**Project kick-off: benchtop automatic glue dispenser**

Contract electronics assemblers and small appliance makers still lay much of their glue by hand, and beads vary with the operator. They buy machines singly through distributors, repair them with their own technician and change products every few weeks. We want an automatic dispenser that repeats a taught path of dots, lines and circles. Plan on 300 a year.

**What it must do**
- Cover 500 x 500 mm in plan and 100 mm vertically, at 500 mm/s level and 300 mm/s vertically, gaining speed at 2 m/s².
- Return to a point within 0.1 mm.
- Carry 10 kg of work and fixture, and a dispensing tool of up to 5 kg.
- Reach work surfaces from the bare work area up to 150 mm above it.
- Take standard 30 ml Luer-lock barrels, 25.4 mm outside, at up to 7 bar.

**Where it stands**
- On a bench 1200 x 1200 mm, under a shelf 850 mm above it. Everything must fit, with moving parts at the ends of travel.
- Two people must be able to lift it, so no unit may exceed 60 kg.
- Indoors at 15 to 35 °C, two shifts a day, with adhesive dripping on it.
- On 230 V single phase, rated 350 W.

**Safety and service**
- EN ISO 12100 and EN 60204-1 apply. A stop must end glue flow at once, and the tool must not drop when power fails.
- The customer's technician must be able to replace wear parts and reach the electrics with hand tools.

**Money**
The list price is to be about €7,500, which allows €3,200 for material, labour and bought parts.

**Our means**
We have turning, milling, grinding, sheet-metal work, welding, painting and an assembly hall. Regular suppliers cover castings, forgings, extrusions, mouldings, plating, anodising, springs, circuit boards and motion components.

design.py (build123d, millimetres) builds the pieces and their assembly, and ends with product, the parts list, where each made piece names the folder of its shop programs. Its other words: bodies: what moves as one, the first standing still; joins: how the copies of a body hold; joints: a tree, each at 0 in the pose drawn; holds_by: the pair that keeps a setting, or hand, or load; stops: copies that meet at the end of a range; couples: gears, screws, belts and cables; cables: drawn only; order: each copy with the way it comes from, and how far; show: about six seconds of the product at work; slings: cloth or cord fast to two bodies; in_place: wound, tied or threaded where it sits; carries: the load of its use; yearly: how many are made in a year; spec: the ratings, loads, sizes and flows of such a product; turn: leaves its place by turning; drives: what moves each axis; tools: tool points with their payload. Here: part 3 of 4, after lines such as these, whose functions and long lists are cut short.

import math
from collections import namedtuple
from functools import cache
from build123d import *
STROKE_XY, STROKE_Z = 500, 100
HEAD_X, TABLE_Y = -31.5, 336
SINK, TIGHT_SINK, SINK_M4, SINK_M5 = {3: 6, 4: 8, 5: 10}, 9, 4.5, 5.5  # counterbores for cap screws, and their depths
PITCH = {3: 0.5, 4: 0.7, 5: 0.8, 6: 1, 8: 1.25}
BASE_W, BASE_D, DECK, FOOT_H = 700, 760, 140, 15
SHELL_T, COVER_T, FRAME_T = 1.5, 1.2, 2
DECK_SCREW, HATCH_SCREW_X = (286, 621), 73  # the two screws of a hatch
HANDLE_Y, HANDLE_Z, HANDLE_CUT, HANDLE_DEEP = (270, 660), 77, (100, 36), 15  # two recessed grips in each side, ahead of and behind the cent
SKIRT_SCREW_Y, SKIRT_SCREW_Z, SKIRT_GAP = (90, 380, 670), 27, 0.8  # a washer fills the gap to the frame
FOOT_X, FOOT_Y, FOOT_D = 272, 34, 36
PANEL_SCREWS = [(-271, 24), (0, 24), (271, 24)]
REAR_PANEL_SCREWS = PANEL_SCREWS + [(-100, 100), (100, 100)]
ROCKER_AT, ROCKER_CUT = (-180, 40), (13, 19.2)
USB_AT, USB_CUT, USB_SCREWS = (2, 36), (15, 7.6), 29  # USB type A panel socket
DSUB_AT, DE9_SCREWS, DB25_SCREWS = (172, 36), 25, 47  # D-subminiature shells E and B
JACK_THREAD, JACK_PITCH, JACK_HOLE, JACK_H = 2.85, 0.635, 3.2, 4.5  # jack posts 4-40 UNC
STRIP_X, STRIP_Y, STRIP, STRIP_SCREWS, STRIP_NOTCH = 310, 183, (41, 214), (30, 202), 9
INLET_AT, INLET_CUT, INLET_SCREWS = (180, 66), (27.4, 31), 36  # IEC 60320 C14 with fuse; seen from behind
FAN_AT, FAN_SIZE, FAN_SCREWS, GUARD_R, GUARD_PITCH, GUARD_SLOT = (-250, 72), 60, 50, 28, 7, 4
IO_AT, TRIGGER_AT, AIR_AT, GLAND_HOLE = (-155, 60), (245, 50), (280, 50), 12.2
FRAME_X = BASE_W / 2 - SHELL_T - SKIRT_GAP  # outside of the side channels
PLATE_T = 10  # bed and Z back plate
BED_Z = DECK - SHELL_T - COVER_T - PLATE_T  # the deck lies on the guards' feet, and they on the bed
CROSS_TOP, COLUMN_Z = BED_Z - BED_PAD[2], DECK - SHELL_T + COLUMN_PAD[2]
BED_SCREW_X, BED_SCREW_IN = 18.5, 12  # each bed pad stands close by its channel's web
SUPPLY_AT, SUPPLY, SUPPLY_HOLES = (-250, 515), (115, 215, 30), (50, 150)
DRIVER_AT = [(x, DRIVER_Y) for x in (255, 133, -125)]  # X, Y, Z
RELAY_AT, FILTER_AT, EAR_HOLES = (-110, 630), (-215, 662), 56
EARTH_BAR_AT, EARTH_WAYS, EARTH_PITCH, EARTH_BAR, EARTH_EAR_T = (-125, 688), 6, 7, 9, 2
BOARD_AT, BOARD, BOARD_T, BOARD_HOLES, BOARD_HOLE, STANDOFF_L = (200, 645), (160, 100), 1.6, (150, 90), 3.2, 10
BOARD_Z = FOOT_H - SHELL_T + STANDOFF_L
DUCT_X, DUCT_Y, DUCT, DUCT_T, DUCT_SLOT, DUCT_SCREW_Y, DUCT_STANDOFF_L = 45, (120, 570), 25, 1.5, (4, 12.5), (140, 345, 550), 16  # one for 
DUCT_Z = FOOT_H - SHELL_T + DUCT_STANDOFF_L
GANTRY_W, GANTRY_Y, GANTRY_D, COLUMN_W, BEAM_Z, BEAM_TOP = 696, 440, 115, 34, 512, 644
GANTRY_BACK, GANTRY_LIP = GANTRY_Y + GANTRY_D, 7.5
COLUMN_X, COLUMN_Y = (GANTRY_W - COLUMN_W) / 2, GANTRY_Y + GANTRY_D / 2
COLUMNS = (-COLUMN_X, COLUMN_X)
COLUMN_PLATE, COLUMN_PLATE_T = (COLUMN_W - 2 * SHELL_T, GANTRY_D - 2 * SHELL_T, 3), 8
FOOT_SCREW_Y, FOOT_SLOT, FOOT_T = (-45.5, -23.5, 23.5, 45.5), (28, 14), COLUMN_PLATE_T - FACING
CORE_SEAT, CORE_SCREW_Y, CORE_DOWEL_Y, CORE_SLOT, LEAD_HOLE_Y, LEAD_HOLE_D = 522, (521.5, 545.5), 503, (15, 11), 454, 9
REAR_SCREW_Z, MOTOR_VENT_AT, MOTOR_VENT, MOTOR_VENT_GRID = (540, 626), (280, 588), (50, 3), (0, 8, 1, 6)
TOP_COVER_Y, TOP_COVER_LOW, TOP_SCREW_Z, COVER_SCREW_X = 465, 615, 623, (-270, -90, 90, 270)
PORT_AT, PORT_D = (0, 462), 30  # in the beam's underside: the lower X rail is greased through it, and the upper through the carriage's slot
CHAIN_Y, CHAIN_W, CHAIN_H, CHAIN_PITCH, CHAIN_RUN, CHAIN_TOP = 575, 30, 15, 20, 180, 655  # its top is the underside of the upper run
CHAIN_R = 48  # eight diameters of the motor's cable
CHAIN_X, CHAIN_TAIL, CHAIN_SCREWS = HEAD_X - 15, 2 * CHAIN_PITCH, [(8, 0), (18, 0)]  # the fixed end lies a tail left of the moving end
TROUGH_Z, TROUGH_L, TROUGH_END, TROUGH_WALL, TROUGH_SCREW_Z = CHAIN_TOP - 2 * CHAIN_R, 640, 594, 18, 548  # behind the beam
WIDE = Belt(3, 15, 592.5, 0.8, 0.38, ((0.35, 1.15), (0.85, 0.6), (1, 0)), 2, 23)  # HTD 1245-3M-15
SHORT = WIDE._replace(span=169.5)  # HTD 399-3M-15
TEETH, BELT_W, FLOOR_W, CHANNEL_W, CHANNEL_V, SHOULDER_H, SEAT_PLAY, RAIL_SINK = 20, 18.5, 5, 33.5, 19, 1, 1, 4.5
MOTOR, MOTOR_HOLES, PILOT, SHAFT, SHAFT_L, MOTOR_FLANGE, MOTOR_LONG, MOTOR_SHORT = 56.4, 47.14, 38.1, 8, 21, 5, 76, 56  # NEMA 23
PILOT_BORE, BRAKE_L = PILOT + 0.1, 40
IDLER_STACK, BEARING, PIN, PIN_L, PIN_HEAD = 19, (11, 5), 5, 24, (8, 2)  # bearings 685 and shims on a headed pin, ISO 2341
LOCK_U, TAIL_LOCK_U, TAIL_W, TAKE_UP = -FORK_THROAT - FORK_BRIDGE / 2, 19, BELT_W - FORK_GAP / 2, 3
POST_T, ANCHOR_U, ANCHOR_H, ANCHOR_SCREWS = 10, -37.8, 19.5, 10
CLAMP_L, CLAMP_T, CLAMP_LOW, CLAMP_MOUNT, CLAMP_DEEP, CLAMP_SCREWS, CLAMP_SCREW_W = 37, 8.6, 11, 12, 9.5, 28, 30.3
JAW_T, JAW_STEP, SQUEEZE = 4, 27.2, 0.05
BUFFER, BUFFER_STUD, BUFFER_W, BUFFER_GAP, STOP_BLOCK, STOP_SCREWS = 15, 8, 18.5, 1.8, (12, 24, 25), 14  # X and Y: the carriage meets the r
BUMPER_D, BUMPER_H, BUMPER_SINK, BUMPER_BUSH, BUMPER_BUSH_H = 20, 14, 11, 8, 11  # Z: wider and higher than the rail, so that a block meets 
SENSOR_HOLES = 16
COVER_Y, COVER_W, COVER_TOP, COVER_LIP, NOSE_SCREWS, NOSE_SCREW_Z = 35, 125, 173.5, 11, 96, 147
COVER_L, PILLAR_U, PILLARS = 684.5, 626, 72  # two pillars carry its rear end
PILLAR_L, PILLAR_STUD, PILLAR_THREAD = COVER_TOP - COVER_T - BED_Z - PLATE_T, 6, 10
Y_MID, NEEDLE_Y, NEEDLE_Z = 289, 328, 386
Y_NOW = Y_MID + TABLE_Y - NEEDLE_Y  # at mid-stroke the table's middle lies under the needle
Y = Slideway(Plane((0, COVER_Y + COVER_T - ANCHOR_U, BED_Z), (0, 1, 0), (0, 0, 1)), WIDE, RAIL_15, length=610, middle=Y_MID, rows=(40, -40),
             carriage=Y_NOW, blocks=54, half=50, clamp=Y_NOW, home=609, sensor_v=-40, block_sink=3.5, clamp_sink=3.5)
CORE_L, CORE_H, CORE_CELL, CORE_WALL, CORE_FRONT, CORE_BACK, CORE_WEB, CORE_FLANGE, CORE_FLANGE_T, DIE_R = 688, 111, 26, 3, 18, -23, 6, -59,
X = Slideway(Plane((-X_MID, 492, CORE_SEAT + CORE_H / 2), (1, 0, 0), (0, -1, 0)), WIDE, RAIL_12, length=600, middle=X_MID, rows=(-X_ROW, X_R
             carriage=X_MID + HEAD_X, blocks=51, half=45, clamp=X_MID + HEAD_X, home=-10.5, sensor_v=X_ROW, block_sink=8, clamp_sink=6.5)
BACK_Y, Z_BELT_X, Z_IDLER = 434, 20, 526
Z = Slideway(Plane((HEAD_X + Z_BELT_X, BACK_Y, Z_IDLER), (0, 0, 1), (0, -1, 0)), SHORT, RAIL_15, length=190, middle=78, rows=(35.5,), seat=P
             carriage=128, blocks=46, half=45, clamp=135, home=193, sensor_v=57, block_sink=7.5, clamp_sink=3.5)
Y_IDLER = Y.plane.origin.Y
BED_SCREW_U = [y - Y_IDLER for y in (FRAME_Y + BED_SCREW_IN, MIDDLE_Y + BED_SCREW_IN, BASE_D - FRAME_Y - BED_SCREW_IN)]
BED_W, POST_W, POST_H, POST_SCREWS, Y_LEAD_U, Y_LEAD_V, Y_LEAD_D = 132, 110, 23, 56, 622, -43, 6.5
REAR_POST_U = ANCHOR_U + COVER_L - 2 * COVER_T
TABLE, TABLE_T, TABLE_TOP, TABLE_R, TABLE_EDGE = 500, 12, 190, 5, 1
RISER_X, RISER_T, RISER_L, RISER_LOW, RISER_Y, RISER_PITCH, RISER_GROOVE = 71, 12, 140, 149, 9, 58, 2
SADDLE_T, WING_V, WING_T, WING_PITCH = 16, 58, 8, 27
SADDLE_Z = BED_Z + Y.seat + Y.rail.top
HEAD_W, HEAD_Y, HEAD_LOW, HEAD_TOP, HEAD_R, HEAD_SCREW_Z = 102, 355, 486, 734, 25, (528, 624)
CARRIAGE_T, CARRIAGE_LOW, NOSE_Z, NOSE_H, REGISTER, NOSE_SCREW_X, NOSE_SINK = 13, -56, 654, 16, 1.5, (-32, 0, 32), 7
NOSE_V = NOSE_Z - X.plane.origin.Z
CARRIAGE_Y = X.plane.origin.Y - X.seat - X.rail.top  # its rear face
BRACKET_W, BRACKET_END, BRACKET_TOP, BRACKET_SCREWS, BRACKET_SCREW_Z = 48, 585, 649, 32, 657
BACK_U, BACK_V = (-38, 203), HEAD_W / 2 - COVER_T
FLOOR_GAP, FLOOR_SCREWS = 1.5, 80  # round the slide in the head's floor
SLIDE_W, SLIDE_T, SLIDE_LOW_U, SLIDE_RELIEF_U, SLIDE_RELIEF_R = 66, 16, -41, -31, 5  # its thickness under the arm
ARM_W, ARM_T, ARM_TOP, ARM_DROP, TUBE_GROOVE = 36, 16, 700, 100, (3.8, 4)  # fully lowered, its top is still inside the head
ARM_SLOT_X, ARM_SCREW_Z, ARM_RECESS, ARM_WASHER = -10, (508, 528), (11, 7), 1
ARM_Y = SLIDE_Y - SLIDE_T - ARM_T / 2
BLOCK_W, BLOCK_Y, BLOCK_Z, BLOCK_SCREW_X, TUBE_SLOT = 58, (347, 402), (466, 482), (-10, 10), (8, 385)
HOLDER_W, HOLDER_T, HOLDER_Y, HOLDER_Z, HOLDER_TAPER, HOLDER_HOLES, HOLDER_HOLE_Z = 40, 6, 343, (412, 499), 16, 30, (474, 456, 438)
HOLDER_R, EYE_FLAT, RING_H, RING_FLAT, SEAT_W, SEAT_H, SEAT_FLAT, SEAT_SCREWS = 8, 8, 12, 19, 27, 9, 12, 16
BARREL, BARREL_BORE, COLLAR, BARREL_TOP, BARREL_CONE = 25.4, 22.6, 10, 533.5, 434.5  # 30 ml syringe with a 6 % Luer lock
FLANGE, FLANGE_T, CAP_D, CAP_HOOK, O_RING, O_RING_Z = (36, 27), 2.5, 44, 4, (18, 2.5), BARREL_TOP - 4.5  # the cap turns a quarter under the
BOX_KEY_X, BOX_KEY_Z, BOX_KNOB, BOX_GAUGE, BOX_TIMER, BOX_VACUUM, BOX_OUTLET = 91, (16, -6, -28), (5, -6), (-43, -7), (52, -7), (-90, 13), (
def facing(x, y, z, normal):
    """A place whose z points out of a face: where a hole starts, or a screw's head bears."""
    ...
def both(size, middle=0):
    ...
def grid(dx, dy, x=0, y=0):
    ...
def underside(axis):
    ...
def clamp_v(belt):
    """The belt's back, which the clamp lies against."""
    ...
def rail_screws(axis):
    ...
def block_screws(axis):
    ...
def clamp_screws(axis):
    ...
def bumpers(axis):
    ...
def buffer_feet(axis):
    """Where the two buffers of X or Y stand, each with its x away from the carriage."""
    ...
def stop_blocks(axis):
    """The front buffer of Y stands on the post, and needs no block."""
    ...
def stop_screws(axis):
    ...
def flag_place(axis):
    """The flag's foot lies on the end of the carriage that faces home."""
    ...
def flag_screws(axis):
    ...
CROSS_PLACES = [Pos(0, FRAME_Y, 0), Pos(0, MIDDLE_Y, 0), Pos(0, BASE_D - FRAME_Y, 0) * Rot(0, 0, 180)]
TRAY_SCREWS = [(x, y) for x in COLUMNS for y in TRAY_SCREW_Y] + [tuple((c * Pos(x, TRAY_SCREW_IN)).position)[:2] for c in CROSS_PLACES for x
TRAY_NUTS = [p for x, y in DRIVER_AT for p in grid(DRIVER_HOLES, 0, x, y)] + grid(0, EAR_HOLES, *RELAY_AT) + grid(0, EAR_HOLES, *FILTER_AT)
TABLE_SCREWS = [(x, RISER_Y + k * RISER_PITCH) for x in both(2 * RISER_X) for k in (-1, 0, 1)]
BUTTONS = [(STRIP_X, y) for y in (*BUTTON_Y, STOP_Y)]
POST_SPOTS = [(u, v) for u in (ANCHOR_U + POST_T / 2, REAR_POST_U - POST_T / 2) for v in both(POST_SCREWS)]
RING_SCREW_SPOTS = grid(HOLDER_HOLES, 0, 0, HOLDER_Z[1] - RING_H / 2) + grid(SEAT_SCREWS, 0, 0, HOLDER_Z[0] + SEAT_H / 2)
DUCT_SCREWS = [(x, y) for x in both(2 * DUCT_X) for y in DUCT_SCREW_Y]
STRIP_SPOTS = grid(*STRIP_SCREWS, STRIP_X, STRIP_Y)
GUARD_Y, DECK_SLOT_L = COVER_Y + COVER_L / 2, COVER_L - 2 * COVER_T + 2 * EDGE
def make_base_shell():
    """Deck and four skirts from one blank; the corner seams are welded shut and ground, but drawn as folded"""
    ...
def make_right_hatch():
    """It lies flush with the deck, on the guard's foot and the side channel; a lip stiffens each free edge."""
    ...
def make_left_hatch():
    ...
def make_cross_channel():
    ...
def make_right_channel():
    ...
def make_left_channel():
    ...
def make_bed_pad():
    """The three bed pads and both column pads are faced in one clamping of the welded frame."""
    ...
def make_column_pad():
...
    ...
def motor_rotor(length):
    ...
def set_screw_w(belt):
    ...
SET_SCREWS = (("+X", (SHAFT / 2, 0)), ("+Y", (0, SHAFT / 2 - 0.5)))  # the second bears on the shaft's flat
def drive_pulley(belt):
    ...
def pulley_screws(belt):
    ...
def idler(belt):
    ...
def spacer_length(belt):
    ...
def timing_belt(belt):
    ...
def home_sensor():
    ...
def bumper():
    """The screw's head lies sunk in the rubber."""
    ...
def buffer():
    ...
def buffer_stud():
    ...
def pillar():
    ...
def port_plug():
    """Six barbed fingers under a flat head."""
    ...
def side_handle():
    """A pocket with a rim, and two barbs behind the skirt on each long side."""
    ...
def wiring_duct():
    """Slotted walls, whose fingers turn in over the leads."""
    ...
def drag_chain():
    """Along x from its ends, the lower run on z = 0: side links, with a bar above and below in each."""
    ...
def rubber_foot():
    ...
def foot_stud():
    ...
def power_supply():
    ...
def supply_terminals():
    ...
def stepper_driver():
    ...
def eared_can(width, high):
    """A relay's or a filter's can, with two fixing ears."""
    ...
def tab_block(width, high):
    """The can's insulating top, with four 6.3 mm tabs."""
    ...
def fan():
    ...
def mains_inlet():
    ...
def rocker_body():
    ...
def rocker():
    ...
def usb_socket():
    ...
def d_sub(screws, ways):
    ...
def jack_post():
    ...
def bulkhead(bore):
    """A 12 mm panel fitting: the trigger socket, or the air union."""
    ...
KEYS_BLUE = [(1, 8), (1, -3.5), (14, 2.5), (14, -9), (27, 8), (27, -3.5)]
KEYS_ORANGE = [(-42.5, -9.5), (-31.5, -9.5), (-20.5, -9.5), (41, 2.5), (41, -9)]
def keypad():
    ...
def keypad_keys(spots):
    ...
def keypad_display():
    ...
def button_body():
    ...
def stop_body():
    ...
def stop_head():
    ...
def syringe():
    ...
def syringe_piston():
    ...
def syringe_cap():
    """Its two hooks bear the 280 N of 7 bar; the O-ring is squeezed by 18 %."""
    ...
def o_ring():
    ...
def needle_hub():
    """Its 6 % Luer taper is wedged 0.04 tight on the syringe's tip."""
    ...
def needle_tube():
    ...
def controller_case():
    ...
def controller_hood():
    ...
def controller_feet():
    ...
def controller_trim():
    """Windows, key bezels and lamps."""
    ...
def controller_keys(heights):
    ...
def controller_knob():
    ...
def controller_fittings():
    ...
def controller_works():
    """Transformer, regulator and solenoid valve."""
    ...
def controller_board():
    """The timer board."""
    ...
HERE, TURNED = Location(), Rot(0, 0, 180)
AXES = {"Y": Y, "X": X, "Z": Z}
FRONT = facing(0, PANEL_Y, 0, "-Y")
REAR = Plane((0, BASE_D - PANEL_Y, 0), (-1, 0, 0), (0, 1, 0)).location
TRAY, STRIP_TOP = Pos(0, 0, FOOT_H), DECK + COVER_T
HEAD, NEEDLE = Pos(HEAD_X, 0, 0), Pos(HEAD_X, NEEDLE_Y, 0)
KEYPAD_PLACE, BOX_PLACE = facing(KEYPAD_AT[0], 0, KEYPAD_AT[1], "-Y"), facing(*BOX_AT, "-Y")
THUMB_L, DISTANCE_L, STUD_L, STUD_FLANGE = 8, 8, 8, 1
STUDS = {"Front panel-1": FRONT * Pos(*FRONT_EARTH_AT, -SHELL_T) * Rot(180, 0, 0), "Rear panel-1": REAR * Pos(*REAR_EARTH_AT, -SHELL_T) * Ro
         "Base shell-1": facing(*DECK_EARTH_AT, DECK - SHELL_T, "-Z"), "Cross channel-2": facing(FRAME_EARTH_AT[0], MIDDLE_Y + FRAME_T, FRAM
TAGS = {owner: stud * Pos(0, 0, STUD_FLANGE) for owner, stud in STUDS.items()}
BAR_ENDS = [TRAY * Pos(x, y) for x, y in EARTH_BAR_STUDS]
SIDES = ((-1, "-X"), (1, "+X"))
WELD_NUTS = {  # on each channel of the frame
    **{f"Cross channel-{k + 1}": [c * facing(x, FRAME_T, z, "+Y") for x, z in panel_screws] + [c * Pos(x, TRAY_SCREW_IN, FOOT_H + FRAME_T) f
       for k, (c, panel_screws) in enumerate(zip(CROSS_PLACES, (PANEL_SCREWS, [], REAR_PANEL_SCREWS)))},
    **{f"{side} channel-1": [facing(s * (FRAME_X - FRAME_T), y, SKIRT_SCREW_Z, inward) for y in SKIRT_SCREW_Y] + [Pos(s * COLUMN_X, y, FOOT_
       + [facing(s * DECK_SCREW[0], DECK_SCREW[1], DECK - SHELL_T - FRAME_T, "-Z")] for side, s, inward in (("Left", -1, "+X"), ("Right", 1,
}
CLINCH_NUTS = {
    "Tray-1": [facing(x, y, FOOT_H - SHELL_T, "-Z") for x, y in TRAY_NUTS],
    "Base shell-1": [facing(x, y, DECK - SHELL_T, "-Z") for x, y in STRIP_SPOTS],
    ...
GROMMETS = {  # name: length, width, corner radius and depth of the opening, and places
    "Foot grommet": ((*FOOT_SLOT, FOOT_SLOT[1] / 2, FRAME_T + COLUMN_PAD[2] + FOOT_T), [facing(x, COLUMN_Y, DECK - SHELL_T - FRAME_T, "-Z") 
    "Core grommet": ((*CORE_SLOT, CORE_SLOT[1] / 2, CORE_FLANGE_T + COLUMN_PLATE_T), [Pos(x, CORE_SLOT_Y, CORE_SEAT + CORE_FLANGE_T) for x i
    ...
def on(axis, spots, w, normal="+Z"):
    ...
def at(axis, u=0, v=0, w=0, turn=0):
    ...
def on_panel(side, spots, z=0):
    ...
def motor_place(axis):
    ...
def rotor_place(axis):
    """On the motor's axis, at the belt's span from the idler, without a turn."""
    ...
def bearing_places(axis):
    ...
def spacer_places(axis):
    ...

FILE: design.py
def block_places(axis):
    return [at(axis, axis.carriage + u, v, axis.seat) for v in axis.rows for u in both(axis.blocks)]


def each(places):
    return [place for axis in AXES.values() for place in places(axis)]


BUFFERS = each(lambda a: [at(a) * foot * facing(0, 0, BUFFER_W, "-X") for foot in buffer_feet(a)])
ARM_WASHERS = [facing(HEAD_X + ARM_SLOT_X, ARM_Y - ARM_T / 2 + ARM_RECESS[1], z, "-Y") for z in ARM_SCREW_Z]
CHAIN_SPACERS = [Pos(CHAIN_X + x, CHAIN_Y + y, BRACKET_TOP) for x, y in CHAIN_SCREWS]
SCREWS = {  # name: standard and places; those of the three axes are set with removable thread locker
    "Front panel screw": ("ISO7380 M4x8", on_panel(FRONT, PANEL_SCREWS)),
    "Rear panel screw": ("ISO7380 M4x8", on_panel(REAR, REAR_PANEL_SCREWS)),
    "Front socket screw": ("ISO7380 M3x6", on_panel(FRONT, grid(USB_SCREWS, 0, *USB_AT))),
    "Strip screw": ("ISO7380 M3x6", [Pos(x, y, STRIP_TOP) for x, y in STRIP_SPOTS]),
    "Inlet screw": ("ISO7380 M3x10", on_panel(REAR, grid(INLET_SCREWS, 0, *INLET_AT), 3)),
    "Fan screw": ("ISO7380 M4x12", on_panel(REAR, grid(FAN_SCREWS, FAN_SCREWS, *FAN_AT))),
    "Skirt screw": ("ISO7380 M4x8", [facing(s * BASE_W / 2, y, SKIRT_SCREW_Z, n) for s, n in SIDES for y in SKIRT_SCREW_Y]),
    "Deck screw": ("ISO7380 M4x8", [Pos(s * x, DECK_SCREW[1], DECK) for s, _ in SIDES for x in (DECK_SCREW[0], HATCH_SCREW_X)]),
    "Tray screw": ("ISO7380 M4x8", [facing(x, y, FOOT_H - SHELL_T, "-Z") for x, y in TRAY_SCREWS]),
    "Supply screw": ("ISO7380 M4x5", [facing(x, y, FOOT_H - SHELL_T, "-Z") for x, y in grid(*SUPPLY_HOLES, *SUPPLY_AT)]),
    "Module screw": ("ISO7380 M3x6", on_panel(TRAY, TRAY_NUTS[:6], 3) + on_panel(TRAY, TRAY_NUTS[6:], 1.5)),
    "Board screw": ("ISO7380 M3x6", [Pos(x, y, BOARD_Z + BOARD_T) for x, y in grid(*BOARD_HOLES, *BOARD_AT)]),
    "Duct screw": ("ISO7380 M3x6", [Pos(x, y, DUCT_Z + DUCT_T) for x, y in DUCT_SCREWS]),
    "Motor screw": ("ISO4762 M4x10", each(lambda a: on(a, grid(MOTOR_HOLES, MOTOR_HOLES, a.belt.span), -MOTOR_FLANGE, "-Z"))),
    "Lock screw": ("ISO4762 M4x10", [p for a in (X, Z) for p in on(a, [(LOCK_U, 0)], 0, "-Z")]),
    "Tail screw": ("ISO7380 M4x8", on(Y, [(TAIL_LOCK_U, 0)], TAIL_W)),
    "Anchor screw": ("ISO4762 M4x10", [p for a in (X, Z) for p in on(a, grid(0, ANCHOR_SCREWS, ANCHOR_U + POST_T / 2), 0, "-Z")]),
    "Jack screw": ("ISO4762 M5x16", each(lambda a: on(a, [(ANCHOR_U + SINK_M5, 0)], BELT_W, "-X"))),
    "Jaw screw": ("ISO4762 M3x12", each(lambda a: on(a, grid(CLAMP_SCREWS, 0, a.clamp, clamp_v(a.belt) - jaw_land(a.belt) - JAW_T), CLAMP_SCREW_W, "-Y"))),
    "Clamp screw": ("ISO4762 M3x10", [p for a, w in ((Y, SADDLE_T), (X, CARRIAGE_T), (Z, SLIDE_T)) for p in on(a, clamp_screws(a), underside(a) + w - a.clamp_sink)]),
    "Stop screw": ("ISO4762 M4x30", each(lambda a: on(a, stop_screws(a), a.seat + SHOULDER_H + STOP_BLOCK[2] - SINK_M4))),
    "Bumper screw": ("ISO7380 M5x20", on(Z, bumpers(Z), PLATE_T + BUMPER_BUSH_H)),
    "Sensor screw": ("ISO4762 M3x8", each(lambda a: on(a, grid(0, SENSOR_HOLES, a.home, a.sensor_v), a.seat + SHOULDER_H + 3))),
    "Flag screw": ("ISO4762 M3x6", each(lambda a: [at(a) * p * Pos(0, 0, COVER_T) for p in flag_screws(a)])),
    "Y rail screw": ("ISO4762 M3x12", on(Y, rail_screws(Y), Y.seat + Y.rail.height - RAIL_SINK)),
    "X rail screw": ("ISO4762 M3x8", on(X, rail_screws(X), X.seat + X.rail.height - RAIL_SINK)),
    "Z rail screw": ("ISO4762 M3x12", on(Z, rail_screws(Z), Z.seat + Z.rail.height - RAIL_SINK)),
    "Y block screw": ("ISO4762 M3x16", on(Y, block_screws(Y), underside(Y) + SADDLE_T - Y.block_sink)),
    "X block screw": ("ISO4762 M3x8", on(X, block_screws(X), underside(X) + CARRIAGE_T - X.block_sink)),
    "Z block screw": ("ISO4762 M3x12", on(Z, block_screws(Z), underside(Z) + SLIDE_T - Z.block_sink)),
    "Bed screw": ("ISO4762 M5x10", on(Y, [(u, v) for u in BED_SCREW_U for v in both(2 * BED_SCREW_X)], PLATE_T - SINK_M5)),
    "Post screw": ("ISO4762 M4x30", on(Y, POST_SPOTS, PLATE_T + POST_H)),
    "Y cover screw": ("ISO7380 M4x8", [facing(x, y, NOSE_SCREW_Z, n) for y, n in ((COVER_Y, "-Y"), (COVER_Y + COVER_L, "+Y")) for x in both(NOSE_SCREWS)]),
    "Pillar screw": ("ISO7380 M4x8", on(Y, grid(0, PILLARS, PILLAR_U), COVER_TOP - BED_Z)),
    "Riser screw": ("ISO4762 M4x12", [facing(s * (RISER_X + RISER_T / 2 - SINK_M4), Y_IDLER + Y.carriage + k * WING_PITCH, SADDLE_Z + WING_T / 2, n) for s, n in SIDES for k in (-1, 0, 1)]),
    "Table screw": ("ISO4762 M5x16", [Pos(x, TABLE_Y + y, TABLE_TOP - SINK_M5) for x, y in TABLE_SCREWS]),
    "Column screw": ("ISO4762 M8x12", [facing(x, COLUMN_Y + y, DECK - SHELL_T - FRAME_T, "-Z") for x in COLUMNS for y in FOOT_SCREW_Y]),
    "Core screw": ("ISO4762 M6x12", [Pos(x, y, CORE_SEAT + CORE_FLANGE_T) for x in COLUMNS for y in CORE_SCREW_Y]),
    "Top cover screw": ("ISO7380 M3x6", [facing(x, X.plane.origin.Y - CORE_BACK + COVER_T, TOP_SCREW_Z, "+Y") for x in COVER_SCREW_X]),
    "Trough screw": ("ISO7380 M3x5", [facing(x, GANTRY_BACK + 2 * COVER_T, TROUGH_SCREW_Z, "+Y") for x in COVER_SCREW_X]),
    "Rear cover screw": ("ISO7380 M3x5", [facing(x, GANTRY_BACK + COVER_T, z, "+Y") for x in COLUMNS for z in REAR_SCREW_Z]),
    "Nose screw": ("ISO4762 M5x30", on(X, [(X.carriage + u, NOSE_V) for u in NOSE_SCREW_X], underside(X) + NOSE_SINK, "-Z")),
    "Bracket screw": ("ISO7380 M3x8", [facing(HEAD_X + x, CARRIAGE_Y + FRAME_T, BRACKET_SCREW_Z, "+Y") for x in both(BRACKET_SCREWS)]),
    "Chain screw": ("ISO7380 M3x6", [Pos(CHAIN_X - CHAIN_TAIL + x, CHAIN_Y + y, TROUGH_Z + 2) for x, y in CHAIN_SCREWS]),
    "Chain head screw": ("ISO7380 M3x12", [Pos(CHAIN_X + x, CHAIN_Y + y, CHAIN_TOP + 2) for x, y in CHAIN_SCREWS]),
    "Head cover screw": ("ISO7380 M3x6", [facing(HEAD_X + s * HEAD_W / 2, BACK_Y - PLATE_T / 2, z, n) for s, n in SIDES for z in HEAD_SCREW_Z]),
    "Floor screw": ("ISO7380 M3x8", on(Z, grid(0, FLOOR_SCREWS, BACK_U[0] - FRAME_T, Z_BELT_X), PLATE_T / 2, "-X")),
    "Arm screw": ("ISO4762 M5x20", [washer * Pos(0, 0, ARM_WASHER) for washer in ARM_WASHERS]),
    "Tool block screw": ("ISO4762 M4x20", [facing(HEAD_X + x, ARM_Y, BLOCK_Z[0] + SINK_M4, "-Z") for x in BLOCK_SCREW_X]),
    "Holder screw": ("ISO4762 M4x14", [facing(HEAD_X + x, HOLDER_Y, HOLDER_HOLE_Z[0], "-Y") for x in both(HOLDER_HOLES)]),
    "Ring screw": ("ISO7380 M3x12", [facing(HEAD_X + x, HOLDER_Y + HOLDER_T, z, "+Y") for x, z in RING_SCREW_SPOTS]),
}


def copies(part, places):
    return [place * part for place in places]


def grommets(name):
    return copies(grommet(*GROMMETS[name][0]), GROMMETS[name][1])


def screws(name):
    return copies(screw(SCREWS[name][0]), SCREWS[name][1])


if __name__ == "__main__":
    assembly = Compound(children=[
        *copies(make_cross_channel(), CROSS_PLACES),  # Cross channel
        HERE * make_left_channel(),  # Left channel-1
        HERE * make_right_channel(),  # Right channel-1
        *copies(make_bed_pad(), [c * Pos(0, BED_SCREW_IN, CROSS_TOP) for c in CROSS_PLACES]),  # Bed pad
        *copies(make_column_pad(), [Pos(x, COLUMN_Y, DECK - SHELL_T) for x in COLUMNS]),  # Column pad
        *copies(weld_nut(), sum(WELD_NUTS.values(), [])),  # Weld nut
        *copies(sleeve(9, 4.3, SKIRT_GAP), [facing(s * FRAME_X, y, SKIRT_SCREW_Z, n) for s, n in SIDES for y in SKIRT_SCREW_Y]),  # Skirt washer
        *copies(rubber_foot(), FEET := [Pos(x, y, 0) for x, y in grid(2 * FOOT_X, BASE_D - 2 * FOOT_Y, 0, BASE_D / 2)]),  # Foot
        *copies(foot_stud(), FEET),  # Foot stud
        *copies(lock_nut(8, 13, 6.8, 9.2), [foot * Pos(0, 0, FOOT_H + FRAME_T) for foot in FEET]),  # Foot nut

        HERE * make_base_shell(),  # Base shell-1
        HERE * make_left_hatch(),  # Left hatch-1
        HERE * make_right_hatch(),  # Right hatch-1
        *copies(side_handle(), [facing(s * BASE_W / 2, y, HANDLE_Z, n) for s, n in SIDES for y in HANDLE_Y]),  # Side handle
        FRONT * make_front_panel(),  # Front panel-1
        FRONT * Pos(*ROCKER_AT) * rocker_body(),  # Mains switch-1
        FRONT * Pos(*ROCKER_AT) * rocker(),  # Mains rocker-1
        FRONT * Pos(*USB_AT) * usb_socket(),  # USB socket-1
        FRONT * Pos(*DSUB_AT) * d_sub(DE9_SCREWS, 9),  # Pendant socket-1
        REAR * make_rear_panel(),  # Rear panel-1
        REAR * Pos(*INLET_AT) * mains_inlet(),  # Mains inlet-1
        *copies(lock_nut(3, 5.5, 2.4, 4), [p * Rot(180, 0, 0) for p in on_panel(REAR, grid(INLET_SCREWS, 0, *INLET_AT), -SHELL_T)]),  # Inlet nut
        REAR * Pos(*FAN_AT, -SHELL_T) * fan(),  # Fan-1
        REAR * Pos(*IO_AT) * d_sub(DB25_SCREWS, 25),  # IO socket-1
        *copies(jack_post(), on_panel(FRONT, grid(DE9_SCREWS, 0, *DSUB_AT)) + on_panel(REAR, grid(DB25_SCREWS, 0, *IO_AT))),  # Jack post
        REAR * Pos(*TRIGGER_AT) * bulkhead((8, 0, 7)),  # Trigger socket-1
        REAR * Pos(*AIR_AT) * bulkhead((4, -16, 7)),  # Air union-1
        *copies(nut(12, 15, 3), on_panel(REAR, [TRIGGER_AT, AIR_AT], -SHELL_T - 3)),  # Panel nut
        KEYPAD_PLACE * keypad(),  # Keypad-1
        KEYPAD_PLACE * keypad_display(),  # Keypad display-1
        KEYPAD_PLACE * keypad_keys(KEYS_BLUE),  # Jog keys-1
        KEYPAD_PLACE * keypad_keys(KEYS_ORANGE),  # Program keys-1
        Pos(STRIP_X, STRIP_Y, DECK) * make_button_strip(),  # Button strip-1
        *copies(button_body(), [Pos(x, y, STRIP_TOP) for x, y in BUTTONS[:3]]),  # Push button
        Pos(*BUTTONS[0], STRIP_TOP) * (CAP := unit(pad(0, 0, 21, 15, 1, 2, 8))),  # Start cap-1
        Pos(*BUTTONS[1], STRIP_TOP) * CAP,  # Home cap-1
        Pos(*BUTTONS[2], STRIP_TOP) * CAP,  # Purge cap-1
        Pos(*BUTTONS[3], STRIP_TOP) * stop_body(),  # Emergency stop-1
        Pos(*BUTTONS[3], STRIP_TOP) * stop_head(),  # Stop mushroom-1
        *copies(sleeve(20, 16, 4), [Pos(x, y, DECK - SHELL_T - 4) for x, y in BUTTONS]),  # Ring nut
        Pos(0, 0, FOOT_H - SHELL_T) * make_tray(),  # Tray-1
        *copies(clinch_nut(4, 7.9, 2), [facing(x, DECK_SCREW[1], BED_Z + PLATE_T, "-Z") for x in both(2 * HATCH_SCREW_X)]),  # Hatch nut
        *copies(clinch_nut(3, 6.3, 1.5), sum(CLINCH_NUTS.values(), [])),  # Clinch nut
        *copies(sleeve(4.2, 3, STANDOFF_L), on_panel(TRAY, grid(*BOARD_HOLES, *BOARD_AT), -SHELL_T)),  # Standoff
        *copies(sleeve(4.2, 3, DUCT_STANDOFF_L), on_panel(TRAY, DUCT_SCREWS, -SHELL_T)),  # Duct standoff
        *copies(wiring_duct(), [Pos(x, 0, DUCT_Z) for x in both(2 * DUCT_X)]),  # Wiring duct
        *copies(unit(rod(9, 0, STUD_FLANGE), rod(4, 0, STUD_L)), STUDS.values()),  # Earth stud
        *copies(unit(rod(4, 0, 10)), [end * Pos(0, 0, -SHELL_T) for end in BAR_ENDS]),  # Earth bar stud
        *copies(earth_tag(), TAGS.values()),  # Earth tag
        TRAY * Pos(*EARTH_BAR_AT) * earth_bar(),  # Earth bar-1
        *copies(lock_nut(4, 7, 3.2, 5), [tag * Pos(0, 0, 1) for tag in TAGS.values()] + [end * Pos(0, 0, EARTH_EAR_T) for end in BAR_ENDS]),  # Earth nut
        TRAY * Pos(*SUPPLY_AT) * TURNED * power_supply(),  # Power supply-1
        TRAY * Pos(*SUPPLY_AT) * TURNED * supply_terminals(),  # Supply terminals-1
        *copies(stepper_driver(), [place * TURNED for place in on_panel(TRAY, DRIVER_AT)]),  # Stepper driver
        TRAY * Pos(*RELAY_AT) * unit(eared_can(32, 28), tab_block(32, 28)),  # Stop relay-1
        TRAY * Pos(*FILTER_AT) * eared_can(40, 22),  # Mains filter-1
        TRAY * Pos(*FILTER_AT) * tab_block(40, 22),  # Filter terminals-1
        Pos(*BOARD_AT, BOARD_Z) * make_motion_board(),  # Motion board-1
        at(Y) * make_y_bed(),  # Y bed-1
        *copies(make_y_post(), [at(Y, ANCHOR_U), at(Y, REAR_POST_U, turn=180)]),  # Y post
        Pos(0, COVER_Y, DECK) * make_y_cover(),  # Y cover-1
        *copies(pillar(), on(Y, grid(0, PILLARS, PILLAR_U), PLATE_T)),  # Cover pillar
        *copies(make_y_guard(), [Pos(0, GUARD_Y) * TURNED, Pos(0, GUARD_Y)]),  # Y guard
        at(Y) * make_saddle(),  # Saddle-1
        Pos(-RISER_X, TABLE_Y + RISER_Y, 0) * make_left_riser(),  # Left riser-1
        Pos(RISER_X, TABLE_Y + RISER_Y, 0) * make_right_riser(),  # Right riser-1
        Pos(0, TABLE_Y, TABLE_TOP) * make_table(),  # Table-1
        *copies(profile_rail(Y), [at(Y, Y.middle, v, Y.seat) for v in Y.rows]),  # Y rail
        *copies(profile_rail(X), [at(X, X.middle, v, X.seat) for v in X.rows]),  # X rail
        *copies(profile_rail(Z), [at(Z, Z.middle, v, Z.seat) for v in Z.rows]),  # Z rail
        *copies(rail_block(Y.rail), block_places(Y)),  # Y block
        *copies(rail_block(X.rail), block_places(X)),  # X block
        *copies(rail_block(Z.rail), block_places(Z)),  # Z block
        motor_place(Y) * motor_caps(MOTOR_LONG),  # Long motor caps-1
        motor_place(Y) * motor_stator(MOTOR_LONG),  # Long motor stator-1
        rotor_place(Y) * motor_rotor(MOTOR_LONG),  # Long motor rotor-1
        motor_place(X) * motor_caps(MOTOR_SHORT),  # Short motor caps-1
        motor_place(X) * motor_stator(MOTOR_SHORT),  # Short motor stator-1
        rotor_place(X) * motor_rotor(MOTOR_SHORT),  # Short motor rotor-1
        motor_place(Z) * motor_caps(MOTOR_LONG),  # Braked motor caps-1
        motor_place(Z) * motor_stator(MOTOR_LONG),  # Braked motor stator-1
        rotor_place(Z) * motor_rotor(MOTOR_LONG),  # Braked motor rotor-1
        motor_place(Z) * motor_brake(),  # Z brake-1
        *copies(drive_pulley(WIDE), map(rotor_place, AXES.values())),  # Wide pulley
        *copies(pulley_screws(WIDE), map(rotor_place, AXES.values())),  # Wide pulley screws
        *copies(idler(WIDE), [at(a, turn=180 / TEETH) for a in AXES.values()]),  # Wide idler
        *copies(sleeve(BEARING[0], 7.1, BEARING[1]), each(bearing_places)),  # Wide bearing outer
        *copies(sleeve(6.9, PIN, BEARING[1]), each(bearing_places)),  # Wide bearing inner
        *copies(sleeve(6.8, PIN + 0.05, spacer_length(WIDE)), each(spacer_places)),  # Wide spacer
        *copies(sleeve(6, PIN + 0.05, DISTANCE_L), each(lambda a: [at(a, w=BELT_W - DISTANCE_L / 2)])),  # Distance sleeve
        *copies(timing_belt(WIDE), map(at, (Y, X))),  # Wide belt
        at(Z) * timing_belt(SHORT),  # Short belt-1
        at(Y) * make_tail_fork(),  # Tail fork-1
        *copies(make_idler_fork(), map(at, (X, Z))),  # Idler fork
        *copies(headed_pin(), each(lambda a: [at(a, w=FLOOR_W)])),  # Idler pin
        *copies(make_jack_anchor(), map(at, (X, Z))),  # Jack anchor
        *copies(make_belt_clamp(), each(lambda a: [at(a, a.clamp, clamp_v(a.belt))])),  # Belt clamp
        *copies(make_wide_jaw(), each(lambda a: [at(a, a.clamp, clamp_v(a.belt))])),  # Wide jaw
        *copies(make_stop_block(), each(lambda a: [at(a) * block for block in stop_blocks(a)])),  # Stop block
        *copies(buffer(), BUFFERS),  # Buffer
        *copies(buffer_stud(), BUFFERS),  # Buffer stud
        *copies(bumper(), on(Z, bumpers(Z), PLATE_T)),  # Bumper
        *copies(sleeve(BUMPER_BUSH, 5.3, BUMPER_BUSH_H), on(Z, bumpers(Z), PLATE_T)),  # Bumper bush
        *copies(home_sensor(), each(lambda a: [at(a, a.home, a.sensor_v, a.seat + SHOULDER_H)])),  # Home sensor
        *copies(make_home_flag(), each(lambda a: [at(a) * flag_place(a)])),  # Home flag
        HERE * make_gantry_shell(),  # Gantry shell-1
        HERE * make_gantry_liner(),  # Gantry liner-1
        facing(*PORT_AT, BEAM_Z, "-Z") * port_plug(),  # Port plug-1
        *copies(make_column_foot(), [Pos(x, COLUMN_Y, COLUMN_Z) for x in COLUMNS]),  # Column foot
        *copies(make_column_head(), [Pos(x, COLUMN_Y, CORE_SEAT - COLUMN_PLATE_T) for x in COLUMNS]),  # Column head
        *copies(dowel(12), [Pos(x, CORE_DOWEL_Y, CORE_SEAT - COLUMN_PLATE_T) for x in COLUMNS]),  # Core dowel
        at(X) * make_beam_core(),  # Beam core-1
        at(X) * make_x_carriage(),  # X carriage-1
        HERE * make_beam_top_cover(),  # Beam top cover-1
        HERE * make_chain_trough(),  # Chain trough-1
        Pos(0, GANTRY_BACK, 0) * make_beam_rear_cover(),  # Beam rear cover-1
        HEAD * make_chain_bracket(),  # Chain bracket-1
        *copies(sleeve(6, 3.2, CHAIN_TOP - BRACKET_TOP), CHAIN_SPACERS),  # Chain spacer
        Pos(CHAIN_X, CHAIN_Y, TROUGH_Z) * drag_chain(),  # Drag chain-1
        at(Z) * make_z_back_plate(),  # Z back plate-1
        at(Z) * make_z_slide(),  # Z slide-1
        HEAD * make_head_cover(),  # Head cover-1
        *copies(make_head_side(), [facing(HEAD_X + x, 0, 0, "+X") for x in (-HEAD_W / 2, BACK_V)]),  # Head side
        Pos(HEAD_X, 0, Z_IDLER + BACK_U[0] - FRAME_T) * make_head_floor(),  # Head floor-1
        HEAD * make_tool_arm(),  # Tool arm-1
        *copies(sleeve(10, 5.3, ARM_WASHER), ARM_WASHERS),  # Arm washer
        HEAD * make_tool_block(),  # Tool block-1
        facing(HEAD_X, HOLDER_Y, 0, "-Y") * make_holder_plate(),  # Holder plate-1
        NEEDLE * Pos(0, 0, HOLDER_Z[1] - RING_H) * make_barrel_ring(),  # Barrel ring-1
        NEEDLE * Pos(0, 0, HOLDER_Z[0]) * make_needle_seat(),  # Needle seat-1
        NEEDLE * facing(0, -BARREL / 2 - THUMB_L, HOLDER_Z[1] - RING_H / 2, "-Y") * thumb_screw(4, THUMB_L, 9),  # Barrel thumb screw-1
        NEEDLE * facing(0, -COLLAR / 2 - THUMB_L, HOLDER_Z[0] + SEAT_H / 2, "-Y") * thumb_screw(3, THUMB_L, 8),  # Collar thumb screw-1
        NEEDLE * syringe(),  # Syringe-1
        NEEDLE * syringe_piston(),  # Syringe piston-1
        NEEDLE * syringe_cap(),  # Syringe cap-1
        NEEDLE * Pos(0, 0, O_RING_Z) * o_ring(),  # Cap O-ring-1
        NEEDLE * needle_hub(),  # Needle hub-1
        NEEDLE * needle_tube(),  # Needle-1
        BOX_PLACE * controller_case(),  # Controller case-1
        BOX_PLACE * controller_hood(),  # Controller hood-1
        BOX_PLACE * controller_feet(),  # Controller feet-1
        BOX_PLACE * controller_trim(),  # Controller trim-1
        BOX_PLACE * controller_keys(BOX_KEY_Z[:1]),  # Controller power key-1
        BOX_PLACE * controller_keys(BOX_KEY_Z[1:]),  # Controller mode keys-1
        BOX_PLACE * controller_knob(),  # Controller knob-1
        BOX_PLACE * controller_fittings(),  # Controller fittings-1
        BOX_PLACE * controller_works(),  # Controller works-1
        BOX_PLACE * controller_board(),  # Controller board-1
        *grommets("Foot grommet"),  # Foot grommet
        *grommets("Core grommet"),  # Core grommet
        *grommets("Trough grommet"),  # Trough grommet
        *grommets("X lead grommet"),  # X lead grommet
        *grommets("Y lead grommet"),  # Y lead grommet
        *grommets("Z lead grommet"),  # Z lead grommet
        *screws("Front panel screw"),  # Front panel screw
        *screws("Rear panel screw"),  # Rear panel screw
        *screws("Front socket screw"),  # Front socket screw
        *screws("Strip screw"),  # Strip screw
        *screws("Inlet screw"),  # Inlet screw
        *screws("Fan screw"),  # Fan screw
        *screws("Skirt screw"),  # Skirt screw
        *screws("Deck screw"),  # Deck screw
        *screws("Tray screw"),  # Tray screw
        *screws("Supply screw"),  # Supply screw
        *screws("Module screw"),  # Module screw
        *screws("Board screw"),  # Board screw
        *screws("Duct screw"),  # Duct screw
        *screws("Motor screw"),  # Motor screw
        *screws("Lock screw"),  # Lock screw
        *screws("Tail screw"),  # Tail screw
        *screws("Anchor screw"),  # Anchor screw
        *screws("Jack screw"),  # Jack screw
        *screws("Jaw screw"),  # Jaw screw
        *screws("Clamp screw"),  # Clamp screw
        *screws("Stop screw"),  # Stop screw
        *screws("Bumper screw"),  # Bumper screw
        *screws("Sensor screw"),  # Sensor screw
        *screws("Flag screw"),  # Flag screw
        *screws("Y rail screw"),  # Y rail screw
        *screws("X rail screw"),  # X rail screw
        *screws("Z rail screw"),  # Z rail screw
        *screws("Y block screw"),  # Y block screw
        *screws("X block screw"),  # X block screw
        *screws("Z block screw"),  # Z block screw
        *screws("Bed screw"),  # Bed screw
        *screws("Post screw"),  # Post screw
        *screws("Y cover screw"),  # Y cover screw
        *screws("Pillar screw"),  # Pillar screw
        *screws("Riser screw"),  # Riser screw
        *screws("Table screw"),  # Table screw
        *screws("Column screw"),  # Column screw
        *screws("Core screw"),  # Core screw
        *screws("Top cover screw"),  # Top cover screw
        *screws("Trough screw"),  # Trough screw
        *screws("Rear cover screw"),  # Rear cover screw
        *screws("Nose screw"),  # Nose screw
        *screws("Bracket screw"),  # Bracket screw
        *screws("Chain screw"),  # Chain screw
        *screws("Chain head screw"),  # Chain head screw
        *screws("Head cover screw"),  # Head cover screw
        *screws("Floor screw"),  # Floor screw
        *screws("Arm screw"),  # Arm screw
        *screws("Tool block screw"),  # Tool block screw
        *screws("Holder screw"),  # Holder screw
        *screws("Ring screw"),  # Ring screw
    ])


# ---------------------------------------------------------------- the product
ALUMINIUM, STEEL, WHITE, BLACK = "aluminium 6061-T6", "steel DC01", "#e9ecee paint", "#17191b paint"


def made(material, finish, *names, **more):
    return {name: {"folder": name.lower().replace(" ", "_"), "material": material, "finish": finish, **more} for name in names}


def bought(name, material, finish, grams=None, threads=()):
    return {"bought": name, "material": material, "finish": finish, **({"grams": grams} if grams else {}), **({"threads": list(threads)} if threads else {})}


def tapped(d, spots, start, end, male=False, pitch=None):
    return [{"male": male, "d": d, "pitch": pitch or PITCH[d], "from": [x, y, start], "to": [x, y, end]} for x, y in spots]


def set_threads(belt, male):
    ends = lambda x, y: [[x, y, set_screw_w(belt)], [x + 4 * bool(x), y + 4 * bool(y), set_screw_w(belt)]]
    return [{"male": male, "d": 4, "pitch": PITCH[4], "from": ends(*p)[0], "to": ends(*p)[1]} for _, p in SET_SCREWS]


def slideway(name, axis, rail_grams, block_grams):
    sold = f"profile rail and carriage miniature {axis.rail.width}, standard, {axis.length} long, two carriages"
    return {f"{name} rail": bought(sold, "bearing steel", "ground steel", rail_grams),
            f"{name} block": bought(sold, "bearing steel", "ground steel", block_grams, tapped(3, grid(*axis.rail.holes), axis.rail.top, axis.rail.top - axis.rail.thread))}


def stepper(name, sold, grams):
    return {f"{name} motor caps": bought(sold, "die-cast aluminium", "aluminium", 150), f"{name} motor stator": bought(sold, "laminated steel", "black paint", grams[0]),
            f"{name} motor rotor": bought(sold, "steel", "ground steel", grams[1])}


def motor_sold(length, torque):
    return f"NEMA stepper motor 23, 56 x {length}, D shaft 8, {torque} N m, 2.8 A"


def belt_set(name, belt, form, bearing):
    pulley = f"timing pulley {form}, {TEETH} teeth, {belt.width} mm belt, bore {SHAFT}"
    return {f"{name} pulley": bought(pulley, "aluminium 6061", "aluminium", threads=set_threads(belt, False)), f"{name} pulley screws": bought(pulley, "steel 45H", "black steel", threads=set_threads(belt, True)),
            f"{name} idler": bought(f"toothed idler pulley {form}, {TEETH} teeth, {belt.width} mm belt, with two bearing seats", "aluminium 6061", "aluminium"),
            f"{name} bearing outer": bearing, f"{name} bearing inner": bearing,
            f"{name} spacer": bought(f"shim ring 5 x {spacer_length(belt):g}", "stainless steel 304", "stainless steel")}


def endless(belt, form):
    return {**bought(f"timing belt {form}, {belt.width} wide, endless, {2 * belt.span + TEETH * belt.pitch:g} long", "rubber", "black rubber"), "flexible": True}


def names(name, *numbers):
    """Those copies of a piece; all copies of a screw if no number is given."""
    return [f"{name}-{n}" for n in numbers or range(1, len(SCREWS[name][1]) + 1)]


def one(*pieces):
    return [f"{piece}-1" for piece in pieces]


def share(name, k, count):
    """The k-th axis's copies of a piece that every axis has count of."""
    return names(name, *range(k * count + 1, (k + 1) * count + 1))


def nuts(name, places, owner):
    """The copies of a nut that one piece carries."""
    first = sum(map(len, list(places.values())[:list(places).index(owner)]))
    return names(name, *range(first + 1, first + len(places[owner]) + 1))


def clinched(owner):
    return nuts("Clinch nut", CLINCH_NUTS, owner)


def welded(owner):
    return nuts("Weld nut", WELD_NUTS, owner)


def put(what, way=None, travel=30):
    return {"put": what, **({"from": [round(v, 6) for v in way], "travel": travel} if way else {})}


def group(name, steps, way=None, travel=30):
    return [{"group": name, "steps": steps}, put([f"@{name}"], way, travel)]


def earthed(n, inside):
    """The steps that fit an earth stud, its tag and its nut."""
    return [put([f"Earth {part}-{n}"], inside, 70) for part in ("stud", "tag", "nut")]


RIGHT, LEFT, BEHIND, AHEAD, ABOVE, BELOW = (1, 0, 0), (-1, 0, 0), (0, 1, 0), (0, -1, 0), (0, 0, 1), (0, 0, -1)


class Drive:
    """The copies, joints, couples and steps of one belt axis."""

    def __init__(self, letter, k, bed, carriage, base, moves, newtons, speed, travel):
        self.letter, self.k, self.bed, self.carriage, self.base, self.moves, self.newtons, self.speed, self.travel = letter, k, bed, carriage, base, moves, newtons, speed, travel
        self.axis, self.name = AXES[letter], letter.lower()
        self.caps, self.stator, self.rotor = [f"{('Long', 'Short', 'Braked')[k]} motor {p}-1" for p in ("caps", "stator", "rotor")]
        self.brake, self.belt = (["Z brake-1"], "Short belt-1") if letter == "Z" else ([], f"Wide belt-{k + 1}")
        self.pulley, self.set_screws, self.idler, self.jaw = [f"Wide {p}-{k + 1}" for p in ("pulley", "pulley screws", "idler", "jaw")]
        self.outers, self.inners, self.spacers = [self.pair(f"Wide {p}") for p in ("bearing outer", "bearing inner", "spacer")]
        self.pin, self.clamp, self.sensor, self.flag, self.jack, self.sleeve = [f"{p}-{k + 1}" for p in ("Idler pin", "Belt clamp", "Home sensor", "Home flag", "Jack screw", "Distance sleeve")]
        self.fork, self.lock = (f"Idler fork-{k}", f"Lock screw-{k}") if k else one("Tail fork", "Tail screw")
        self.rails = names(f"{letter} rail", *range(1, len(self.axis.rows) + 1))
        self.blocks = names(f"{letter} block", *range(1, 2 * len(self.axis.rows) + 1))
        self.anchor = [f"Jack anchor-{k}", *share("Anchor screw", k - 1, 2)] if k else []
        self.u, self.v, self.w = self.axis.plane.x_dir, self.axis.plane.y_dir, self.axis.plane.z_dir

    def pair(self, piece):
        return share(piece, self.k, 2)

    def fixed(self):
        return [self.bed, self.caps, self.stator, self.belt, self.fork, self.pin, self.sensor, self.lock, self.jack, self.sleeve, *self.inners, *self.spacers, *self.rails, *self.anchor, *names(f"{self.letter} rail screw"),
                *share("Motor screw", self.k, 4), *self.brake, *self.pair("Sensor screw")]

    def moving(self):
        return [self.carriage, self.clamp, self.jaw, self.flag, *self.blocks, *names(f"{self.letter} block screw"), *self.pair("Jaw screw"), *self.pair("Clamp screw"), *self.pair("Flag screw")]

    def wheels(self):
        return {f"{self.name} rotor": [self.rotor, self.pulley, self.set_screws], f"{self.name} idler": [self.idler, *self.outers]}

    def joins(self):
        return [[ring, self.idler, "press"] for ring in self.outers]

    def joints(self):
        a, spot = self.axis, lambda u, v, w: list(at(self.axis, u, v, w).position)
        return [{"name": self.name, "type": "slide", "on": self.base, "moves": self.moves, "at": spot(a.carriage, sum(a.rows) / len(a.rows), underside(a)), "axis": list(self.u), "range": self.travel},
                *[{"name": f"{self.name} {wheel}", "type": "hinge", "on": self.base, "moves": f"{self.name} {wheel}", "at": spot(u, 0, BELT_W), "axis": list(self.w)} for wheel, u in (("rotor", a.belt.span), ("idler", 0))]]

    def couples(self):
        return [{"follows": f"{self.name} rotor", "drive": self.name, "ratio": -360 / (TEETH * self.axis.belt.pitch), "between": [self.pulley, self.jaw], "belt": self.belt},
                {"follows": f"{self.name} idler", "drive": f"{self.name} rotor", "ratio": 1, "between": [self.idler, self.pulley], "belt": self.belt}]

    def drive(self):
        return {"joint": self.name, "by": [self.stator, self.rotor], "rated": self.newtons, "peak": 2 * self.newtons, "speed": self.speed, **({"brake": True} if self.brake else {})}

    def stop_steps(self):
        """The bumpers of Z, or the stop blocks with their buffers."""
        if self.letter == "Z":
            return [*[put([f"Bumper-{n}", f"Bumper bush-{n}"], self.w) for n in (1, 2)], put(names("Bumper screw"), self.w, 25)]
        blocks = {1: -self.u} if self.letter == "Y" else {2: self.u, 3: -self.u}
        return [step for n, way in blocks.items() for step in (*group(f"stop {n}", [put([f"Stop block-{n}"]), put([f"Buffer-{n + 1}", f"Buffer stud-{n + 1}"], way, 12)], self.w), put(share("Stop screw", n - 1, 2), self.w, 35))]

    def clamp_steps(self):
        return [put([self.clamp], self.w), put([self.jaw], self.w), put(self.pair("Jaw screw"), -self.v, 15)]

    def bed_steps(self):
        u, w = self.u, self.w
        wheel = [put([self.idler]), put([self.outers[0], self.inners[0]], -w, 10), put([self.sleeve], w, 15), put([self.outers[1], self.inners[1]], w, 10)]
        return [put([self.bed]), *[put([f"{self.letter} lead grommet-1"], -w, 15)] * (self.letter != "X"),
                *group(f"{self.name} motor", [put([self.caps, self.stator, self.rotor, *self.brake]), put([self.pulley, self.set_screws], w)], -w, 40), put(share("Motor screw", self.k, 4), -w, 20),
                *group(f"{self.name} fork", [put([self.fork]), *group(f"{self.name} idler wheel", wheel, u, 45), put(self.spacers, u, 45), put([self.pin], -w)], w), put([self.lock], -w if self.k else w, 15),
                {"put": [self.belt], "in_place": "wound"},  # the endless belt goes into the fork with its idler, and is slipped over the pulley
                *self.clamp_steps() * (self.letter != "Y"),  # the clamp of Y goes on once its bed is screwed down
                *([put(self.anchor[:1], w), put(self.anchor[1:], -w, 15), put([self.jack], -u, 25)] if self.anchor else []),
                put(self.rails, w), put(names(f"{self.letter} rail screw"), w, 15), put(self.blocks, u, self.axis.length / 2 + 100),
                *self.stop_steps(), put([self.sensor], w), put(self.pair("Sensor screw"), w, 15)]

    def carriage_steps(self):
        home = -self.u if self.letter == "X" else self.u
        return [*group(f"{self.name} carriage", [put([self.carriage]), put([self.flag], home, 10), put(self.pair("Flag screw"), home, 10)], self.w),
                put(names(f"{self.letter} block screw") + self.pair("Clamp screw"), self.w, 20)]


DRIVES = DY, DX, DZ = [Drive("Y", 0, "Y bed-1", "Saddle-1", "frame", "table", 95, 500, list(both(STROKE_XY, Y_MID - Y_NOW))),
                       Drive("X", 1, "Beam core-1", "X carriage-1", "frame", "head", 60, 500, [x - HEAD_X for x in both(STROKE_XY)]),
                       Drive("Z", 2, "Z back plate-1", "Z slide-1", "head", "slide", 95, 300, [-STROKE_Z, 0])]
SWITCH, KEYS, BUTTON, STOP = "rocker switch 250 V 6 A, snap-in, 13 x 19.2 cut-out", "membrane keypad with 11 keys and 3-digit display, 5 V, self-adhesive", "rectangular push button 16 mm, 24 V 1 A", "emergency stop button 16 mm, twist release, 2 NC"
BUMPER, BUFFER_SOLD = f"rubber bumper {BUMPER_D} x {BUMPER_H}, on a sunk steel bush for M5", f"rubber stop buffer {BUFFER} x {BUFFER}, 70 Shore A, stud M4 x {BUFFER_STUD}"
BRAKED = motor_sold(MOTOR_LONG, 1.9) + f", with a power-off brake {BRAKE_L} long, 2 N m, 24 V 5 W"
FOOT, NEEDLE_SOLD, CONTROLLER = "rubber foot 36 x 15 with stud M8 x 13", "dispensing needle 18 G with Luer lock hub", "time-pressure dispense controller 3000C, 0.7 MPa, 230 V 15 W"
SUPPLY_SOLD = "switching power supply LRS-350-24, 110 or 230 V to 24 V 350 W, 14.6 A"
CONTROLLER_PARTS = ["Controller " + p for p in ("case", "hood", "feet", "trim", "power key", "mode keys", "knob", "fittings", "works", "board")]
PIECES = {
    **made(STEEL, WHITE, "Base shell", "Left hatch", "Right hatch", "Y cover", "Gantry shell", "Gantry liner", "Chain trough", "Beam top cover", "Beam rear cover", "Head cover", "Head side", "Y guard", "Head floor"),
    **made("mild steel S235", WHITE, "Column foot", "Column head"),
    **made("mild steel S235", BLACK, "Bed pad", "Column pad"),
    **made(STEEL, BLACK, "Cross channel", "Left channel", "Right channel", "Front panel", "Rear panel", "Button strip"),
    **made(STEEL, "zinc steel", "Home flag", "Chain bracket"),
    **made("aluminium 5052-H32", "aluminium", "Tray"),
    **made("aluminium 6063-T6", "aluminium", "Beam core"),
    **made(ALUMINIUM, "aluminium", "Y bed", "Y post", "Saddle", "Left riser", "Right riser", "Idler fork", "Tail fork", "Jack anchor", "Belt clamp", "Wide jaw", "Stop block", "X carriage", "Z back plate", "Needle seat"),
    **made(ALUMINIUM, "#151618 anodised", "Table", "Z slide", "Tool arm", "Tool block", "Holder plate", "Barrel ring"),
    **made("FR4", "green plastic", "Motion board"),
    **{name: {"bought": standard, "finish": "stainless steel"} for name, (standard, _) in SCREWS.items()},
    **{name: {"bought": standard} for name, standard in (("Foot nut", "ISO7040 M8"), ("Earth nut", "ISO10511 M4"), ("Inlet nut", "ISO10511 M3"), ("Clinch nut", "CLINCH M3"), ("Hatch nut", "CLINCH M4"), ("Standoff", f"STANDOFF M3x{STANDOFF_L}"), ("Earth bar stud", "STUD M4x10"),
                                                         ("Duct standoff", f"STANDOFF M3x{DUCT_STANDOFF_L}"), ("Arm washer", "ISO7089 M5"), ("Skirt washer", "NYLON M4"), ("Core dowel", "ISO2338 5x12"), ("Cap O-ring", "ORING {}x{}".format(*O_RING)))},
    "Weld nut": bought("square weld nut DIN 928 M4, unplated", "steel", BLACK, threads=tapped(4, [(0, 0)], 0, 3.5)),
    "Earth stud": bought(f"earthing weld stud M4 x {STUD_L}, flange 9, unplated", "steel", "steel", threads=tapped(4, [(0, 0)], STUD_FLANGE, STUD_L, True)),
    "Idler pin": bought(f"headed pin ISO 2341 A {PIN} x {PIN_L}, ground to h8", "steel C45", "ground steel"),
    **slideway("Y", Y, 647, 59), **slideway("X", X, 390, 34), **slideway("Z", Z, 201, 59),
    **stepper("Long", motor_sold(MOTOR_LONG, 1.9), (560, 340)), **stepper("Short", motor_sold(MOTOR_SHORT, 1.2), (340, 210)),
    **stepper("Braked", BRAKED, (560, 340)), "Z brake": bought(BRAKED, "steel", "black paint", 450),
    **belt_set("Wide", WIDE, "HTD 3M", {"bought": "BEARING 685"}), "Wide belt": endless(WIDE, "HTD 3M"), "Short belt": endless(SHORT, "HTD 3M"),
    "Distance sleeve": bought(f"spacer sleeve 5 x 6 x {DISTANCE_L}", "stainless steel 304", "stainless steel"),
    "Bumper": bought(BUMPER, "rubber", "black rubber"), "Bumper bush": bought(BUMPER, "steel", "zinc steel"),
    "Buffer": bought(BUFFER_SOLD, "rubber", "black rubber"), "Buffer stud": bought(BUFFER_SOLD, "steel", "zinc steel", threads=tapped(4, [(0, 0)], 0, -BUFFER_STUD, True)),
    "Cover pillar": bought(f"hexagon pillar M4 x {PILLAR_L:g}, male and female", "brass", "brass", threads=tapped(4, [(0, 0)], 0, -PILLAR_STUD, True) + tapped(4, [(0, 0)], PILLAR_L, PILLAR_L - PILLAR_THREAD)),
    "Chain spacer": bought(f"aluminium round spacer M3 x {CHAIN_TOP - BRACKET_TOP}, plain, outside 6", "aluminium 6061", "aluminium"),
    "Port plug": bought(f"hole plug {PORT_D} mm, flat head 35, short", "PA6", "#e9ecee plastic"),
    "Side handle": bought("recessed grip, snap-in, {} x {} cut-out".format(*HANDLE_CUT), "ABS", "#d4d6d8 plastic"),
    "Wiring duct": bought(f"slotted wiring duct {DUCT} x {DUCT} with retaining fingers, {DUCT_Y[1] - DUCT_Y[0]} long", "PVC", "grey plastic"),
    "Home sensor": bought("slotted optical sensor, 4 mm slot, 24 V, NPN", "PBT", "black plastic", 3),
    "Drag chain": bought(f"drag chain 10 x 25, bend radius {CHAIN_R}, 28 links, end links with strain-relief combs", "PA6", "black plastic", 110),
    "Foot": bought(FOOT, "rubber", "black rubber"), "Foot stud": bought(FOOT, "steel", "zinc steel", threads=tapped(8, [(0, 0)], FOOT_H, FOOT_H + 13, True)),
    "Mains switch": bought(SWITCH, "PA6", "black plastic"), "Mains rocker": bought(SWITCH, "PA6", "red plastic"),
    "USB socket": bought("USB type A panel socket with lead", "PVC", "#b8bcc0 plastic", 10, tapped(3, grid(USB_SCREWS, 0), -SHELL_T, -SHELL_T - 8)),

    "Pendant socket": bought("D-sub socket, 9 ways, with 4-40 inserts", "PBT", "#20242a plastic", 7, tapped(JACK_THREAD, grid(DE9_SCREWS, 0), -SHELL_T, -SHELL_T - 5, pitch=JACK_PITCH)),
    "IO socket": bought("D-sub socket, 25 ways, with 4-40 inserts", "PBT", "#20242a plastic", 13, tapped(JACK_THREAD, grid(DB25_SCREWS, 0), -SHELL_T, -SHELL_T - 5, pitch=JACK_PITCH)),
    "Jack post": bought("D-sub jack post 4-40 UNC, hexagon 4.75", "brass", "chrome", threads=tapped(JACK_THREAD, [(0, 0)], 0, -6, True, JACK_PITCH)),
    "Mains inlet": bought("IEC C14 mains inlet with 5 A fuse, 250 V", "PA6", "black plastic", 18),
    "Fan": bought("fan 60 x 25, 24 V 2 W, with M4 inserts", "PBT", "black plastic", 55, tapped(4, grid(FAN_SCREWS, FAN_SCREWS), 0, -25)),
    "Trigger socket": bought("circular connector GX12, 2 pins, panel", "zinc", "chrome", 10, tapped(12, [(0, 0)], 0, -10, True, 1)),
    "Air union": bought("push-in bulkhead union for 4 mm tube, M12 x 1", "brass", "chrome", 16, tapped(12, [(0, 0)], 0, -10, True, 1)),
    "Panel nut": bought("panel nut M12 x 1", "brass", "chrome", threads=tapped(12, [(0, 0)], 0, 3, pitch=1)),
    "Keypad": bought(KEYS, "PET", "#7d8286 plastic", 30), "Keypad display": bought(KEYS, "PET", "#262c30 plastic"), "Jog keys": bought(KEYS, "PET", "#3d94c6 plastic"), "Program keys": bought(KEYS, "PET", "#c8683c plastic"),
    "Push button": bought(BUTTON, "PA6", "black plastic", 8, tapped(16, [(0, 0)], 0, -14, True, 1)),
    "Start cap": bought(BUTTON, "PC", "#1f8a5c plastic"), "Home cap": bought(BUTTON, "PC", "#b5362c plastic"), "Purge cap": bought(BUTTON, "PC", "#d8d8d2 plastic"),
    "Emergency stop": bought(STOP, "PA6", "black plastic", 16, tapped(16, [(0, 0)], 0, -14, True, 1)), "Stop mushroom": bought(STOP, "PA6", "#c82830 plastic"),
    "Ring nut": bought("ring nut M16 x 1", "PA6", "grey plastic", threads=tapped(16, [(0, 0)], 0, 4, pitch=1)),
    "Earth tag": bought("ring terminal M4, bare", "copper", "tin"), "Earth bar": bought(f"earth terminal bar, {EARTH_WAYS} ways", "brass", "brass"),
    **{name: bought(f"rubber grommet for an opening of {size[0]:g} x {size[1]:g}", "rubber", "black rubber") for name, (size, _) in GROMMETS.items()},
    "Power supply": bought(SUPPLY_SOLD, "aluminium", "aluminium", 740, tapped(4, grid(*SUPPLY_HOLES), 0, 5)), "Supply terminals": bought(SUPPLY_SOLD, "PBT", "black plastic", 20),
    "Stepper driver": bought("microstepping driver, 20 to 50 V, 4.2 A peak", "aluminium", "black paint", 280),
    "Stop relay": bought("power relay, 24 V coil, 30 A contact, flange mount", "PBT", "black plastic", 70),
    "Mains filter": bought("mains filter 250 V 6 A", "steel", "tin", 65), "Filter terminals": bought("mains filter 250 V 6 A", "PBT", "black plastic", 5),
    "Barrel thumb screw": bought(f"thumb screw M4 x {THUMB_L}, knurled head 9", "stainless steel 303", "stainless steel", threads=tapped(4, [(0, 0)], 0, -THUMB_L, True)),
    "Collar thumb screw": bought(f"thumb screw M3 x {THUMB_L}, knurled head 8", "stainless steel 303", "stainless steel", threads=tapped(3, [(0, 0)], 0, -THUMB_L, True)),
    "Syringe": bought("dispensing syringe barrel 30 ml, Luer lock", "PP", "clear"), "Syringe piston": bought("wiper piston for a 30 ml barrel", "HDPE", "white plastic"),
    "Syringe cap": bought("barrel adapter 30 ml, quarter turn, for 4 mm tube", "acetal (POM)", "#e9ecee plastic"),
    "Needle hub": bought(NEEDLE_SOLD, "PP", "#22302a plastic"), "Needle": bought(NEEDLE_SOLD, "stainless steel 304", "stainless steel"),
    **{name: bought(CONTROLLER, *rest) for name, rest in zip(CONTROLLER_PARTS, (("steel", "#777b70 paint", 620), ("steel", "#8b8c86 paint", 560), ("rubber", "black rubber"), ("ABS", "#1e2020 plastic"), ("PC", "#8cc47c plastic"), ("PC", "#e8a860 plastic"),
                                                                                ("aluminium", "#d2cba6 paint"), ("brass", "chrome"), ("steel", "zinc steel", 900), ("FR4", "green plastic", 30)))},
}
